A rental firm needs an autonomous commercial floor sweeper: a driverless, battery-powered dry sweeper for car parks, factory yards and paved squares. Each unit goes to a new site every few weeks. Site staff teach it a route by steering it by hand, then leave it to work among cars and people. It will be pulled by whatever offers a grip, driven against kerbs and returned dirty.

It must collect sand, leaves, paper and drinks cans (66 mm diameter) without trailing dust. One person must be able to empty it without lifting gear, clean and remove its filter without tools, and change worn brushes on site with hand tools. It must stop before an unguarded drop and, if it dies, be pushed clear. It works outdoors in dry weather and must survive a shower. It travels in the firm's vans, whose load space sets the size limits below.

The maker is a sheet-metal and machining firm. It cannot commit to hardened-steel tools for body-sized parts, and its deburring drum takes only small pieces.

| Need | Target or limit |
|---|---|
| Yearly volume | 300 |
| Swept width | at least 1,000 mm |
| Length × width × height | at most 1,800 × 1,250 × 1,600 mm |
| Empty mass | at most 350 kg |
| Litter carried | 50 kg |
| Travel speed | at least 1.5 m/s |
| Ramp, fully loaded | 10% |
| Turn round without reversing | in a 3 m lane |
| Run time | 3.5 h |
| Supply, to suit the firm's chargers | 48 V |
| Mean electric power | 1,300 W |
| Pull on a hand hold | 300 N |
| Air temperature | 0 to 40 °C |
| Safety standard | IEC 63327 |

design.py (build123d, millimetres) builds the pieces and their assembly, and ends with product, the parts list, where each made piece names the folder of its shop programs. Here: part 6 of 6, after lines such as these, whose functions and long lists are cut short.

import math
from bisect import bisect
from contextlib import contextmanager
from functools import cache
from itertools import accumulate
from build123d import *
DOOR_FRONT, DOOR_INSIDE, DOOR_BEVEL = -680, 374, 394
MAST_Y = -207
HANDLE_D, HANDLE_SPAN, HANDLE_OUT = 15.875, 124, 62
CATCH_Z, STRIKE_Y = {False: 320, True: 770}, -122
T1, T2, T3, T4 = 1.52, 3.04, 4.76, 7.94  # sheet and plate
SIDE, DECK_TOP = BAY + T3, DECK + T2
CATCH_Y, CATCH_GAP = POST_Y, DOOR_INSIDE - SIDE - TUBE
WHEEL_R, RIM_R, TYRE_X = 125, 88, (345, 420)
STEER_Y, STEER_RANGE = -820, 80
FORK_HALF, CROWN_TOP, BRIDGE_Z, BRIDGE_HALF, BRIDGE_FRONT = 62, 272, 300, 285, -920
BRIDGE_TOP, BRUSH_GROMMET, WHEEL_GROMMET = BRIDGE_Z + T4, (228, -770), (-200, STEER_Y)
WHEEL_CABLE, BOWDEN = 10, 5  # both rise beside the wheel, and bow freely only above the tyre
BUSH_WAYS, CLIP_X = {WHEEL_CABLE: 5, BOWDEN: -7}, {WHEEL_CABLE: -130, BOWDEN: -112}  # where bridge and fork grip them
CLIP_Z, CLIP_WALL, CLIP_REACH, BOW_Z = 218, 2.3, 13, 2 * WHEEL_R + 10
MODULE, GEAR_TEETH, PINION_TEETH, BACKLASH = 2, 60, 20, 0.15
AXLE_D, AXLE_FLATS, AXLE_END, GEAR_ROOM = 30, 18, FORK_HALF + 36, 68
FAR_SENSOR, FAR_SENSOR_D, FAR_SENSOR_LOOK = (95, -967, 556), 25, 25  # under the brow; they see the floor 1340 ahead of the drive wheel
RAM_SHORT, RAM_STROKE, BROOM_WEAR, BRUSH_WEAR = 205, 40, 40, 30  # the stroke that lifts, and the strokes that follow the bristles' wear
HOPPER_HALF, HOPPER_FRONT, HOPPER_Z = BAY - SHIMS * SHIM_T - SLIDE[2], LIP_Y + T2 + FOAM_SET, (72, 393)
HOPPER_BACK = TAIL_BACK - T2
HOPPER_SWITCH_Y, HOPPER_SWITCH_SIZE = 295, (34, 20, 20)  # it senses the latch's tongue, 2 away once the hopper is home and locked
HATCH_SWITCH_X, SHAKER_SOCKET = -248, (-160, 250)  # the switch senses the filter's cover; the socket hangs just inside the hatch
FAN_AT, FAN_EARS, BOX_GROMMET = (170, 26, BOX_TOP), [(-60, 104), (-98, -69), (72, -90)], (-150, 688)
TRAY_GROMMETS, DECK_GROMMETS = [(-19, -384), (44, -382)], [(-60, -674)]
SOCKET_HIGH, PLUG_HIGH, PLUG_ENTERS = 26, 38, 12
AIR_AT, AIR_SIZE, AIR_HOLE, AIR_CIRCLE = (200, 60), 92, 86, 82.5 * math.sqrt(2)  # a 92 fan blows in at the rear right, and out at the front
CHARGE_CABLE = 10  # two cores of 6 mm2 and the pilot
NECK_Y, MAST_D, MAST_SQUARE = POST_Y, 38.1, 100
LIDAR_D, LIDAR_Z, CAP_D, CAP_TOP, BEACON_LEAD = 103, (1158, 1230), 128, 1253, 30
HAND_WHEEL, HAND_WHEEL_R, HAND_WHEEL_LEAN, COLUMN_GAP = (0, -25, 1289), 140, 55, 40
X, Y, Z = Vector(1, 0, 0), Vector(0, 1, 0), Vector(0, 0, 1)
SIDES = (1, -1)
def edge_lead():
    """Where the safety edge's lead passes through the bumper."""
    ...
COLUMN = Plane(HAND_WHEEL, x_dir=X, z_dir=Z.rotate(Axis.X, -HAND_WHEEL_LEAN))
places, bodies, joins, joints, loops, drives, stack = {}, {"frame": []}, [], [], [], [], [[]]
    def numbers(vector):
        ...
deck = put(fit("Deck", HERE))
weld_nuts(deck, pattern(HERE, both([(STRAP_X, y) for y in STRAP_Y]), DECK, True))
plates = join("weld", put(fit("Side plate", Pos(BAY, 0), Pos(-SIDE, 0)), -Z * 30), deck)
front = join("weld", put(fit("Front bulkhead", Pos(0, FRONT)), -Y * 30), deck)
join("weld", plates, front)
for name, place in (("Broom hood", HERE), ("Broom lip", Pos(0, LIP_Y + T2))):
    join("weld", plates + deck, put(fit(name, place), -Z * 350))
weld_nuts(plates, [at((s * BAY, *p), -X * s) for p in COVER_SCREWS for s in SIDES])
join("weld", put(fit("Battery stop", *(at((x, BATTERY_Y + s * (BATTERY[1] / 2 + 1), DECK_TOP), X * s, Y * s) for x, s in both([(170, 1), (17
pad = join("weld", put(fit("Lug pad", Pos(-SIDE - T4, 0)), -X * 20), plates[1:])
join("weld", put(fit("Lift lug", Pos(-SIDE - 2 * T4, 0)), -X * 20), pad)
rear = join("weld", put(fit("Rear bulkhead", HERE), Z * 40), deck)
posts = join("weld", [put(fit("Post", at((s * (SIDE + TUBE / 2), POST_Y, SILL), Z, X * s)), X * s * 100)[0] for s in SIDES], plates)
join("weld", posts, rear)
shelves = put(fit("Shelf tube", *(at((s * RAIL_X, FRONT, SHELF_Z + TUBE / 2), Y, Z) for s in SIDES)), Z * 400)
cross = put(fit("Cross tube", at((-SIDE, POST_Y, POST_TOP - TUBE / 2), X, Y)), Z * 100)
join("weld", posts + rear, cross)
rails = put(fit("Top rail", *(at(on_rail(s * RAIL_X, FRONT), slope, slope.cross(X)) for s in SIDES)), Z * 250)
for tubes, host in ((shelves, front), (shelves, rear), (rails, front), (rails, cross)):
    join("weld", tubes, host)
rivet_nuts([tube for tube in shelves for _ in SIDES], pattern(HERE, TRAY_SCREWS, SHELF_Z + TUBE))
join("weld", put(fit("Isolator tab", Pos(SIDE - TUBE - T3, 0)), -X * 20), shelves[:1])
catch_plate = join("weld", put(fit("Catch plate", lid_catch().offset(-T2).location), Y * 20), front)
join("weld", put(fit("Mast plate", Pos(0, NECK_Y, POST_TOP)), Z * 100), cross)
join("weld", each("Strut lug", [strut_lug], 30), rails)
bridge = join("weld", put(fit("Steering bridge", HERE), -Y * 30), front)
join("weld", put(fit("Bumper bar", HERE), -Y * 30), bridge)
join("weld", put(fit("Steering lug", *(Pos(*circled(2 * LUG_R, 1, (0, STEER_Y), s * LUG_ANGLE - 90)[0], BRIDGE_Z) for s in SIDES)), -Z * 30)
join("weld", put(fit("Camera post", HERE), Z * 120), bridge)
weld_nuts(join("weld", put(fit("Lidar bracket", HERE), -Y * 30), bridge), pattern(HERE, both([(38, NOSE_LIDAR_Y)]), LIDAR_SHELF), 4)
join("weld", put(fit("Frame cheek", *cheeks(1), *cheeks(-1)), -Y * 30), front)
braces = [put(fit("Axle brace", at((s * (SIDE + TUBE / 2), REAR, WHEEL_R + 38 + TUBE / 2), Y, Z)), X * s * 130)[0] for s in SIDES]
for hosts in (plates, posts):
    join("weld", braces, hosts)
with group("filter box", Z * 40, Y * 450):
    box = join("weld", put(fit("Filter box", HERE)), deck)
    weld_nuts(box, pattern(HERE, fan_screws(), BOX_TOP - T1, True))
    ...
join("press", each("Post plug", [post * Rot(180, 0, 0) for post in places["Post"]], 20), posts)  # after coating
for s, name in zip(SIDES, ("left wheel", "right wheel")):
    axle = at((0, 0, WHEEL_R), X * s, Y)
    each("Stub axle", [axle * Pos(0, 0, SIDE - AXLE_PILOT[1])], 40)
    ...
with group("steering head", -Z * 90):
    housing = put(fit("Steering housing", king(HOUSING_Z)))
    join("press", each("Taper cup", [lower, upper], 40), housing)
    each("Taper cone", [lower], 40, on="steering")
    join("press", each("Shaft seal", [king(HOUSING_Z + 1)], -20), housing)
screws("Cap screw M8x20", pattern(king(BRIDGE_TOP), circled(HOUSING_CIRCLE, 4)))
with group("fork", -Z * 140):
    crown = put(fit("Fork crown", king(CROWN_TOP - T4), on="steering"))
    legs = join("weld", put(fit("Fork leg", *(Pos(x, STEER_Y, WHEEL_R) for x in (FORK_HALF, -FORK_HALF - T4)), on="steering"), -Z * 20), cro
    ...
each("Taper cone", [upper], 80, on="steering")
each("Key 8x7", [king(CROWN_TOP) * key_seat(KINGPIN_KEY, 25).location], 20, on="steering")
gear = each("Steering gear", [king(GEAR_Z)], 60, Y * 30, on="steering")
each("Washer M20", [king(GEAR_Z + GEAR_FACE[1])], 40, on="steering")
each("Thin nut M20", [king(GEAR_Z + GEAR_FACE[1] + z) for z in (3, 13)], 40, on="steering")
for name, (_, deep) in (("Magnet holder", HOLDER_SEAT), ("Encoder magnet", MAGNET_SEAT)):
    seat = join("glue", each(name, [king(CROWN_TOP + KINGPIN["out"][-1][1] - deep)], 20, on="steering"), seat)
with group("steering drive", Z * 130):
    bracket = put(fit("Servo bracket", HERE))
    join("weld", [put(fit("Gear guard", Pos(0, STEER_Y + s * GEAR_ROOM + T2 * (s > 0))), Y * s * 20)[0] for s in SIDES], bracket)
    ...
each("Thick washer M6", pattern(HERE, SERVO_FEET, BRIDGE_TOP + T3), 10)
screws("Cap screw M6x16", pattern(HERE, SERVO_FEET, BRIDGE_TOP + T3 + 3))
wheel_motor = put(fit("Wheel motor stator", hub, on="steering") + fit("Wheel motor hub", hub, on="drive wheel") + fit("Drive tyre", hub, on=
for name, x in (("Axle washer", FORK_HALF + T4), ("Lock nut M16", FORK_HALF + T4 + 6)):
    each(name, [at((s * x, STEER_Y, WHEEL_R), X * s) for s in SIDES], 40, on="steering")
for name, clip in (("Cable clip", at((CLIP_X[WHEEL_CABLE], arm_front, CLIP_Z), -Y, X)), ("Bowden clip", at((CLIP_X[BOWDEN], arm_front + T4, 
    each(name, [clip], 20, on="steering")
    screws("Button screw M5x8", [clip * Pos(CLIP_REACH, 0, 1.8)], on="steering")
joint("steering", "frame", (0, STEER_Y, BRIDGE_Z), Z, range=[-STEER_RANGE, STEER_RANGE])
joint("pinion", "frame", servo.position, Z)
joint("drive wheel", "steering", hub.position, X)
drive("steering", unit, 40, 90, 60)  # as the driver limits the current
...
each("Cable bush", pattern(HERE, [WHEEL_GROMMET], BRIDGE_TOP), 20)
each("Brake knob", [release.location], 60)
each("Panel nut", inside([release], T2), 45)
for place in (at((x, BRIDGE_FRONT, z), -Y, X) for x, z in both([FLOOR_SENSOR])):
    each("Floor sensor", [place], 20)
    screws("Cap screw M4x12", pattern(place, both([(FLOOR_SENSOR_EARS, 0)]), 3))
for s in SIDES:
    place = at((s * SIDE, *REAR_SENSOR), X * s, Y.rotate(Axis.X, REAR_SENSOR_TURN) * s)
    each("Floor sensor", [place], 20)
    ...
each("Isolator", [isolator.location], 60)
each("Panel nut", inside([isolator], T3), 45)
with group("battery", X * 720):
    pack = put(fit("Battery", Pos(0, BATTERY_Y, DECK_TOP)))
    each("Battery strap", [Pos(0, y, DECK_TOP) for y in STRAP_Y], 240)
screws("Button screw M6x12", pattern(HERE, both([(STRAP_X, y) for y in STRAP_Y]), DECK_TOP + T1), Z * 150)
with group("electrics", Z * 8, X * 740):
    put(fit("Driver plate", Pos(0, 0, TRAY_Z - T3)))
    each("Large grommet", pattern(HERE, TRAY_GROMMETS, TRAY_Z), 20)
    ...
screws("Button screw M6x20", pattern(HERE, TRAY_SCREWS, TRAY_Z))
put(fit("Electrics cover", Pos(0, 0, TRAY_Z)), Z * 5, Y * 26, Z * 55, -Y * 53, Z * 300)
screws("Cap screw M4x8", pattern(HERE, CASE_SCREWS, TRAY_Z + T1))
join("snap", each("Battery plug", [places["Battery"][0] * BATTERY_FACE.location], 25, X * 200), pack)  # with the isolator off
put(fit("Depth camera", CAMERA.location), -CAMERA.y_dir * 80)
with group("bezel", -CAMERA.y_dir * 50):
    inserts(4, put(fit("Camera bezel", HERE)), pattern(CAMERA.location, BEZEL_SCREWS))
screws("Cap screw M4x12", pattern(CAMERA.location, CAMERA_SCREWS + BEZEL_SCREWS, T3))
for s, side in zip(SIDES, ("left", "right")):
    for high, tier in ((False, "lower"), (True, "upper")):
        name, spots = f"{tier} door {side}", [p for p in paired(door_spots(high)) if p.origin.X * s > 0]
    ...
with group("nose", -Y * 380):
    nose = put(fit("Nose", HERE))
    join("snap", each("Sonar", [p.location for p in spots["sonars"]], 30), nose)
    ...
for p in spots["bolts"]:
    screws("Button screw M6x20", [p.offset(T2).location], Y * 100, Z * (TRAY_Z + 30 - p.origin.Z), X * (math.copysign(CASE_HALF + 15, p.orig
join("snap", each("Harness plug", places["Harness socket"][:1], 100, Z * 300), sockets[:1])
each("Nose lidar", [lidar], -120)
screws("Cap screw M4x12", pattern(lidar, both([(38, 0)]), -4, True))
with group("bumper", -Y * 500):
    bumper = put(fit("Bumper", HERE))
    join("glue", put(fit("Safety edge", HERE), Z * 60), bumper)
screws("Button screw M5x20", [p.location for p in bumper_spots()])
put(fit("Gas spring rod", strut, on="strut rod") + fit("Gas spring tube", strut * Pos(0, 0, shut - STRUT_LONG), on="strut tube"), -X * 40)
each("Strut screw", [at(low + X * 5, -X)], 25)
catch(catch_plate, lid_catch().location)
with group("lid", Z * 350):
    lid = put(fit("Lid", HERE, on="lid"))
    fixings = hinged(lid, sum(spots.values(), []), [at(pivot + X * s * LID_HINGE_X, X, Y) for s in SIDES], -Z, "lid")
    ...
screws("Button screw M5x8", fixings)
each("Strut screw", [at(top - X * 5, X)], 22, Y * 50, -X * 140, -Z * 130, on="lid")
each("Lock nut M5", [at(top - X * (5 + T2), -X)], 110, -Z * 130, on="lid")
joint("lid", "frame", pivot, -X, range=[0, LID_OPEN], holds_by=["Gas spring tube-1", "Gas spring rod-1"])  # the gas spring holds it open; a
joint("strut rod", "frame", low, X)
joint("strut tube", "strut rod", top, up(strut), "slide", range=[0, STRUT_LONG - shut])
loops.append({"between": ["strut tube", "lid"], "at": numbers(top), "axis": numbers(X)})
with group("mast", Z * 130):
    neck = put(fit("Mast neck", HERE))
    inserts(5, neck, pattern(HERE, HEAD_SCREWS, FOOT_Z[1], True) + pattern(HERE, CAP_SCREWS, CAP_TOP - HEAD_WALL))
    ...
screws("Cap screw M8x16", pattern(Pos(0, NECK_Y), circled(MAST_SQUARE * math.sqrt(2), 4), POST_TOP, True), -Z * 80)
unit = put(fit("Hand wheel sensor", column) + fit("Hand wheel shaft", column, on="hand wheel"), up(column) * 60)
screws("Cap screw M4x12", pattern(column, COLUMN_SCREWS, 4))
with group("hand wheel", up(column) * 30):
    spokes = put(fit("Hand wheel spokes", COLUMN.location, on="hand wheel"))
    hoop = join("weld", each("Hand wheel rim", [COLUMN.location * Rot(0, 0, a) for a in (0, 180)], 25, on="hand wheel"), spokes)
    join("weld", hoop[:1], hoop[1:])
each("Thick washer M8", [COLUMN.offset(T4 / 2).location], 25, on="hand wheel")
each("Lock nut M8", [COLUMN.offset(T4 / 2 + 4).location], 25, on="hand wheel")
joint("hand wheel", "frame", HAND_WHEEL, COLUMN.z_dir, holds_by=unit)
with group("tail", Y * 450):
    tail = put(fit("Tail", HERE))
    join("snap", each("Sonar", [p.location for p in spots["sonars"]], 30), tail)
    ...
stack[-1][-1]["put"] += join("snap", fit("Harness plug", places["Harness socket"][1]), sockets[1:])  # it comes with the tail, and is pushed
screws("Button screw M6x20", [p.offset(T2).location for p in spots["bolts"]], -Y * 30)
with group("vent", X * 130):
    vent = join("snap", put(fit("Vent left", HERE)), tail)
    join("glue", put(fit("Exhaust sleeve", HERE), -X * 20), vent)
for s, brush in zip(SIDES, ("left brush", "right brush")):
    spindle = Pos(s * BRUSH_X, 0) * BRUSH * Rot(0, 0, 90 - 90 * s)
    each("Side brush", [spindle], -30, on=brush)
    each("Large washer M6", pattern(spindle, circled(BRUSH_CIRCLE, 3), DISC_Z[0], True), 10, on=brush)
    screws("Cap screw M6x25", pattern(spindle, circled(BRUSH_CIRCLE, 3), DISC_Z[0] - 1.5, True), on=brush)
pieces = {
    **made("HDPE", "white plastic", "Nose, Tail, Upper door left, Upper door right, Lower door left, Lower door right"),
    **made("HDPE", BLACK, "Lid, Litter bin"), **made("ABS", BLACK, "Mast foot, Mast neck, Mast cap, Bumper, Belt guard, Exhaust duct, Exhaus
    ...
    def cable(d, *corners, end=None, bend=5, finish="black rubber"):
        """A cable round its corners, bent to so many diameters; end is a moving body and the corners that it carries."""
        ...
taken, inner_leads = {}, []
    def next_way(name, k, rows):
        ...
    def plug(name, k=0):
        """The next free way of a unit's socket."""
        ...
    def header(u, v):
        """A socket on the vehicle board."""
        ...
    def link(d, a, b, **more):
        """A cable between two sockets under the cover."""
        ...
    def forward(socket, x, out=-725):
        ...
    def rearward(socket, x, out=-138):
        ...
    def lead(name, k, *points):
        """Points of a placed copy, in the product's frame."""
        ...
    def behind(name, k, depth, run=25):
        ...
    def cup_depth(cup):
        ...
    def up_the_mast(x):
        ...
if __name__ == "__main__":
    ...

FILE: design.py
    def plugged(k, *leads):
        """Wires a cable of the nose (0) or tail (1) through its plug: leads are (diameter, socket under the cover). Gives the cable's first corners."""
        for d, socket in leads:
            column, row = next_way("Harness socket", k, 2)
            run, end = lead("Harness socket", k, *((9 * (column - 2.5), 14 * row, -z) for z in (36, 8)))
            inner_leads.append(cable(d, socket, (*socket[:2], run.Z), run, end))
        column, row = next_way("Harness plug", k, 2)
        return lead("Harness plug", k, *((12 * (column - 2), 14 * row, SOCKET_HIGH + PLUG_HIGH + z) for z in (0, 34)))

    def up_the_tray(k, u, v, socket):
        """Through a grommet of the drivers' plate to a socket on it."""
        x, y = TRAY_GROMMETS[k]
        return (x + u, y + v, 640), (x + u, y + v, 782), (*socket[:2], 782), socket

    def steered(d, y, back, *onward):
        """A cable's corners from the bridge's bush, round a level bow above the tyre, to its clip on the fork. The bow opens out as the fork turns, and keeps some slack at full lock."""
        x = WHEEL_GROMMET[0] + BUSH_WAYS[d]
        return [(x, STEER_Y, 460), (x, STEER_Y, BOW_Z), (x, back, BOW_Z), (CLIP_X[d], back, BOW_Z)], ("steering", (CLIP_X[d], y, BOW_Z), *onward)

    def beside_the_box(s):
        """From the rear entries down to the deck beside the filter box."""
        return (s * 128, -116, 690), (s * 271, -125, 600), (s * 271, -125, 500), (s * 271, -40, 500), (s * 275, 40, DECK_TOP + 12)

    def chained(way, *runs):
        """The leads of a string of sonars: each run is the first of a pair and the corners on to the next pair."""
        for k, *onward in runs:
            yield cable(3, *way, *behind("Sonar", k, 20, 25), finish=GREY)
            yield cable(3, *lead("Sonar", k, (5, 0, -20), (5, 0, -33)), *lead("Sonar", k + 1, (5, 0, -33), (5, 0, -20)), finish=GREY)
            way = *behind("Sonar", k + 1, 20, 25)[::-1], *onward

    RED, GREY = "red plastic", "grey plastic"
    catch_x, plug_back = DOOR_INSIDE - 11, SOCKET_HIGH + PLUG_HIGH
    bowden_y, release_y = arm_front + T4 + CLIP_WALL + BOWDEN / 2, STEER_Y + 43
    power_bow, power_end = steered(WHEEL_CABLE, STEER_Y, STEER_Y + 105, (CLIP_X[WHEEL_CABLE], STEER_Y, WHEEL_R), (-AXLE_END, STEER_Y, WHEEL_R))
    bowden_bow, bowden_end = steered(BOWDEN, bowden_y, STEER_Y + 115, (CLIP_X[BOWDEN], bowden_y, 185), (CLIP_X[BOWDEN], release_y, WHEEL_R), (2 - FORK_HALF, release_y, WHEEL_R))
    wheel_start = forward(plug("Motor driver"), -139, -740)
    # 48 V rail, 57 A rated and 111 A for seconds: battery with its own fuse > plug > main fuse 100 A > isolator > two contactors in series > distributor; 16 mm2. The minus goes to the distributor's negative bar.
    # Each load has its own fuse and two cores from the distributor: motor drivers 50, 15 and 40 A, brush driver 15 A, fan 10 A.
    # Its second bar, between isolator and contactors, feeds the converter through 15 A and takes the charging socket (30 A) through 40 A and 6 mm2. The battery reports its charge to the computer over CAN.
    # 12 V rail: converter 30 A, switched by the key > fuse box > computer 7.5 A, router 3 A, safety relay with its sensors and coils 5 A, case fan 1 A,
    # the vehicle board's logic 3 A and, through the motor relay, its motor inlet 15 A.
    # Wheel motor (17 A, 40 A peak) with its brake and encoder: motor driver 1. Steering servo (5 A, 12 A peak): motor driver 2, which reads the steering encoder.
    # Broom motor (17 A, 35 A peak): motor driver 3. Brush motors (2.5 A, 6 A peak): brush driver. Fan (5 A): distributor, speed from the vehicle board.
    # Three lift actuators (3 A): reversing relays on the vehicle board, motor and position in one plug. Shaker (5 A), beacon and the request to run: its low-side switches.
    # Sonars: four strings of six or eight, each on a LIN bus of its own.
    # Start: each coil has its own output of the safety relay. One contactor closes and charges the drivers through the resistor across the other, which closes 0.5 s later.
    # Power stop: stop buttons, the contacts of doors and lid, hopper switch, hatch switch and the charging socket's pilot drop both contactors and the motor relay. The spring brake closes; the key resets.
    # Travel stop: safety edge, the nose lidar's field and the floor sensors brake the wheel and stop the brushes through the drivers' safe inputs. Contactors and steering stay on.
    # The relay reads speed, direction and steering angle from drivers 1 and 2, and lets the machine creep away from the cause at 0.3 m/s. So does the held drive lever, either way, with the key on "by hand".
    # Pushing: the pulled brake knob opens its contacts, and the relay locks wheel motor, broom and brushes out until it is home again. The hand wheel still steers.
    # Lidars: Ethernet and 12 V from the router. Cameras and screen: the computer. Drivers, board, safety relay, inertial sensor, hand wheel and drive lever: CAN to the computer.
    # Ties that hold the cables to the frame every 200 mm, and edge trim in the bulkheads' windows, are left off
    cables = [
        # 48 V
        *(cable(d, *lead("Battery plug", 0, (x, 0, plug_back), (x, 0, plug_back + run)), *up_the_tray(0, u, v, plug(unit)), finish=finish)
          for d, x, run, u, v, unit, finish in ((8, 22, 45, -6, -3, "Main fuse", RED), (8, -22, 65, 6, -3, "Distributor", "black rubber"), (4, 0, 55, 0, 7, "Computer", GREY))),
        *(cable(8, *lead("Isolator", 0, (4.5 * s, 0, -42), (4.5 * s, 0, -90)), *up_the_tray(1, -6 * s, 0, socket), finish=RED) for s, socket in zip(SIDES, (plug("Main fuse"), plug("Contactor", 1)))),
        link(8, plug("Contactor", 1), plug("Contactor"), finish=RED),
        link(8, plug("Contactor"), plug("Distributor"), finish=RED),
        link(8, plug("Contactor", 1), plug("Distributor"), finish=RED),
        link(4, plug("Contactor"), plug("Precharge resistor")),
        *(link(d, plug("Distributor"), plug(name, k)) for d, name, k in ((10, "Motor driver", 0), (7, "Motor driver", 1), (10, "Motor driver", 2), (7, "Brush driver", 0), (7, "Converter", 0))),
        cable(7, *rearward(plug("Distributor"), 121), (121, -120, 885), (*FAN_AT[:2], 885), *lead("Blower", 0, (0, 0, 98))),
        cable(CHARGE_CABLE, *plugged(1, (CHARGE_CABLE, plug("Distributor")), (3, plug("Safety relay"))), (60, 130, 830), *behind("Charge socket", 0, 42, 40)),
        # 12 V
        link(8, plug("Converter"), plug("Fuse box")),
        *(link(d, plug("Fuse box"), socket) for d, socket in ((5, plug("Computer")), (4, plug("Router")), (4, plug("Safety relay")), (4, header(-63.5, -28)), (6, plug("Motor relay")))),
        link(6, plug("Motor relay"), header(-61.5, 37)),
        cable(3, *rearward(plug("Fuse box"), -130, -152), *lead("Case fan", 0, (-68, 0, 17), (-AIR_SIZE / 2, 0, 17))),
        # safety circuit
        *(link(4, plug("Safety relay"), socket) for socket in (header(58.5, 38), header(-19, -41), plug("Contactor"), plug("Contactor", 1), plug("Motor relay"), plug("Computer"),
                                                               plug("Brush driver"), *(plug("Motor driver", k) for k in range(3)))),
        cable(4, *plugged(0, (4, plug("Safety relay"))), (150, -890, 660), (212, -900, 480), (212, -950, 375), (212, -1085, 195), edge_lead().origin + Y * 30, edge_lead().origin),
        cable(4, *forward(plug("Safety relay"), -121), (-130, -890, 450), *lead("Nose lidar", 0, (-80, 16, -24), (-29, 16, -24))),
        *(cable(4, *plugged(0, (4, plug("Safety relay"))), (s * FAR_SENSOR[0], -880, 670), *behind("Far floor sensor", k, cup_depth(far_cup))) for k, s in enumerate(SIDES)),
        *(cable(4, *forward(plug("Safety relay"), s * 130), (s * 140, -900, 440), *lead("Floor sensor", k, (0, 50, 12), (0, 14, 12))) for k, s in enumerate(SIDES)),
        *(cable(4, *forward(plug("Safety relay"), s * 173), *((s * (BRUSH_GROMMET[0] + 4), BRUSH_GROMMET[1] + 8, z) for z in (700, 270)), (s * 250, -696, 200), (s * 270, -696, 174),
                *lead("Side floor sensor", k, (0, -45, 6), (0, -10, 6))) for k, s in enumerate(SIDES)),
        *(cable(4, *rearward(plug("Safety relay"), s * 118, -120), *beside_the_box(s), (s * 322, 120, DECK_TOP + 12), *lead("Floor sensor", k, (0, 50, 12), (0, 14, 12))) for k, s in enumerate(SIDES, 2)),
        cable(4, *rearward(plug("Safety relay"), 118, -120), *beside_the_box(1), *lead("Hopper switch", 0, (275, 0, 12), (HOPPER_SWITCH_SIZE[0] / 2, 0, 12))),
        cable(4, *rearward(plug("Safety relay"), -109, -122), (BOX_GROMMET[0], -122, BOX_GROMMET[1]), (BOX_GROMMET[0], -40, BOX_GROMMET[1]), (HATCH_SWITCH_X, -30, BOX_GROMMET[1]),
              (HATCH_SWITCH_X, 180, BOX_GROMMET[1]), *behind("Hatch switch", 0, 35)),
        cable(4, *forward(plug("Safety relay"), -199), *lead("Brake knob", 0, (50, 0, -34), (9, 0, -34))),
        cable(3, *forward(plug("Safety relay"), 46, -672), *lead("Door magnet", 4, (46, -15, 28), (10, 0, 28))),
        *(cable(3, *rearward(plug("Safety relay"), x, -125), (x, -125, 825), (s * 280, -150, 825), (s * catch_x, -150, CATCH_Z[True]), (s * catch_x, CATCH_Y - 10, CATCH_Z[True]))
          for s, x in zip(SIDES, (202, -88))),
        *(cable(3, (s * catch_x, CATCH_Y, CATCH_Z[True] - 10), (s * catch_x, CATCH_Y, CATCH_Z[False] + 10)) for s in SIDES),
        # data
        link(5, plug("Computer"), plug("Router"), finish=GREY),
        link(4, plug("Computer"), header(-59.5, -41), finish=GREY),
        *(link(4, plug(a, k), plug(b, j), finish=GREY) for a, k, b, j in (("Computer", 0, "Motor driver", 0), ("Motor driver", 0, "Motor driver", 1), ("Motor driver", 1, "Motor driver", 2),
                                                                         ("Motor driver", 2, "Brush driver", 0), ("Brush driver", 0, "Inertial sensor", 0))),
        # drives; the wheel's cable is gripped at the bridge and on the fork, and the bow between them gives slack for the steering
        cable(WHEEL_CABLE, *wheel_start, *power_bow, end=power_end, bend=3.3),
        cable(BOWDEN, *behind("Brake knob", 0, 42, 22)[::-1], *bowden_bow, end=bowden_end),
        cable(8, *forward(plug("Motor driver", 1), 67, -712), *lead("Steering servo", 0, (0, 90, 152), (0, 42, 152)), bend=3.5),
        cable(4, *forward(plug("Motor driver", 1), -118), *lead("Steering encoder", 0, (0, 0, 70), (0, 0, 18)), finish=GREY),
        cable(9, *forward(plug("Motor driver", 2), -139, -700), (*DECK_GROMMETS[0], 560), (*DECK_GROMMETS[0], 335), end=("broom arm", *behind("Broom motor", 0, 190, 75))),
        *(cable(6, *forward(plug("Brush driver"), s * 173), (s * BRUSH_GROMMET[0], BRUSH_GROMMET[1], 700), (s * BRUSH_GROMMET[0], BRUSH_GROMMET[1], 262),
                end=(f"{side} carrier", *lead("Brush motor", k, (-88, s * 85, 36), (-88, s * 31, 36)))) for k, s, side in ((0, 1, "left"), (1, -1, "right"))),
        *(cable(6, *forward(header(u, 39), s * 199), (s * 265, -775, 660), end=(f"{side} actuator", *lead("Actuator", k, (-34, 0, -45), (-34, 0, 3))))
          for u, s, side, k in ((-40, 1, "left", 1), (-22, -1, "right", 2))),
        cable(6, *rearward(header(-4, 39), -88, -132), (-88, -132, 835), (-280, -160, 835), (-336, -200, 730), (-336, -450, 670), end=("broom actuator", *lead("Actuator", 0, (-34, 0, -45), (-34, 0, 3)))),
        cable(4, *rearward(header(-7, -41), 173), *lead("Blower", 0, (0, -110, 82), (0, -48, 82)), finish=GREY),
        cable(6, *rearward(header(18.5, 38), -67, -110), *lead("Shaker socket", 0, (0, 70, -34), (0, 9, -34))),
        cable(6, *lead("Shaker plug", 0, (0, 0, 46), (0, 0, 90)), *lead("Shaker", 0, (-130, 0, 38), (-60, 0, 38))),
        # sensors and controls
        cable(5, *forward(plug("Router"), 147), (145, -890, 450), *lead("Nose lidar", 0, (80, 16, -24), (29, 16, -24)), finish=GREY),
        cable(4, *forward(plug("Computer"), 46), (0, -850, 645), *lead("Depth camera", 0, (0, 30, -17), (0, 12, -17)), finish=GREY),
        *(cable(4, *plugged(0, (4, plug("Computer"))), (s * 150, -880, 680), (s * 250, -850, 620), *behind("Flank camera", k, cup_depth(flank_cup), 60), finish=GREY) for k, s in enumerate(SIDES)),
        *(wire for s, k, u in ((1, 0, 14), (-1, 6, 30)) for wire in chained(
            (*plugged(0, (3, header(u, -41))), (s * 170, -900, 690)), (k, (s * 195, -900, 690)), (k + 2, (s * 362, -722, 600), (s * 362, -770, 330)), (k + 4,))),
        *(wire for s, k, u in ((1, 12, 46), (-1, 20, 62)) for wire in chained(
            (*plugged(1, (3, header(u, -41))), (s * 30, 195, 825), (s * 310, 205, 815)), (k, (s * 362, 190, 500)), (k + 2,), (k + 4, (s * 335, 270, 450)), (k + 6,))),
        *(cable(4, *plugged(1, *((4, plug(unit)) for unit in units)), (x, 90, 890), *behind(name, k, depth)) for units, x, name, k, depth in (
            (["Safety relay"], 70, "Stop button", 1, 42), (["Safety relay"], -70, "Stop button", 0, 42), (["Converter", "Safety relay"], -50, "Key switch", 0, 42),
            (["Computer", "Safety relay"], 50, "Drive lever", 0, 42), (["Computer"], 0, "Screen", 0, 16))),
        cable(4, *plugged(1, (4, plug("Computer"))), *behind("Rear camera", 0, cup_depth(rear_cup), 40), finish=GREY),
        cable(4, *rearward(plug("Router"), 139), *up_the_mast(2.3), (2.3, NECK_Y, LIDAR_Z[0] + 16), (0, MAST_Y + LIDAR_D / 2 - 1, LIDAR_Z[0] + 16), finish=GREY),
        cable(3, *rearward(header(38.5, 38), -46), *up_the_mast(-2.3), (-2.3, NECK_Y, CAP_TOP - 12), (0, MAST_Y + BEACON_LEAD, CAP_TOP - 12), (0, MAST_Y + BEACON_LEAD, CAP_TOP)),
        cable(4, *rearward(plug("Inertial sensor"), -46), *up_the_mast(-7), (-7, NECK_Y, LIDAR_Z[0] + 40), *behind("Hand wheel sensor", 0, 40, 36), finish=GREY),
        cable(4, *rearward(plug("Computer"), 160, -128), (120, -135, 860), (0, -270, 900), *behind("Mast camera", 0, cup_depth(foot_cup), 30), finish=GREY),
        *inner_leads]

    def lifts(stroke):
        """Broom and brushes hang at the ends of their slots."""
        return {f"{name} {kind}": value for name in ("left", "right", "broom") for kind, value in (("lift", stroke), ("float.slide", 0))}

    product = {
        "name": "Autonomous floor sweeper", "yearly": 300, "pieces": pieces, "bodies": bodies, "joins": joins, "joints": joints, "loops": loops, "drives": drives, "order": stack[0], "cables": cables,
        "couples": [{"follows": "pinion", "drive": "steering", "ratio": -GEAR_TEETH / PINION_TEETH, "between": pinion + gear},
                    {"follows": "broom motor", "drive": "broom", "between": pulleys[::-1], "belt": belt[0]}],
        "bends": [[f"Slot seal bristles-{k}", stubs[s]] for k, s in enumerate(SIDES, 1)],
        "rolls": {"along": [0, -1, 0], "wheels": [["drive wheel", "Drive tyre-1"], ["left wheel", "Rear tyre-1"], ["right wheel", "Rear tyre-2"]], "driven_by": "drive wheel"},
        "tools": [{"on": "Hopper tray-1", "at": [0, (HOPPER_FRONT + HOPPER_BACK) / 2, HOPPER_Z[0] + T1], "payload_kg": 50}],
        "carries": [{"on": ["Hopper tray-1"], "newtons": 500}],
        "show": [{"move": {**lifts(RAM_STROKE), "steering": 60}, "seconds": 1},
                 {"move": {"steering": -60}, "seconds": 1},
                 {"move": {**lifts(0), "steering": 0}, "seconds": 1},
                 {"move": {"drive wheel": 360, "left brush": 1440, "right brush": 1440, "broom": 2880, "fan": 5760}, "seconds": 3, "steady": True},
                 {"move": {"shaker": 2880}, "seconds": 0.5, "steady": True}],
        "spec": {"grams": 290000,
                 "size": [1110, None, None], "volts": 48, "watts": 1300, "run_hours": 3.5,
                 "loads": [{"on": "Hand wheel rim-2", "newtons": 300, "way": [0, -1, 0], "at": numbers(COLUMN.from_local_coords((0, -HAND_WHEEL_R)))},
                           {"on": "Handle-3", "newtons": 300, "way": [0, 1, 0], "at": numbers(lead("Handle", 2, (0, 0, HANDLE_OUT))[0])}]}}
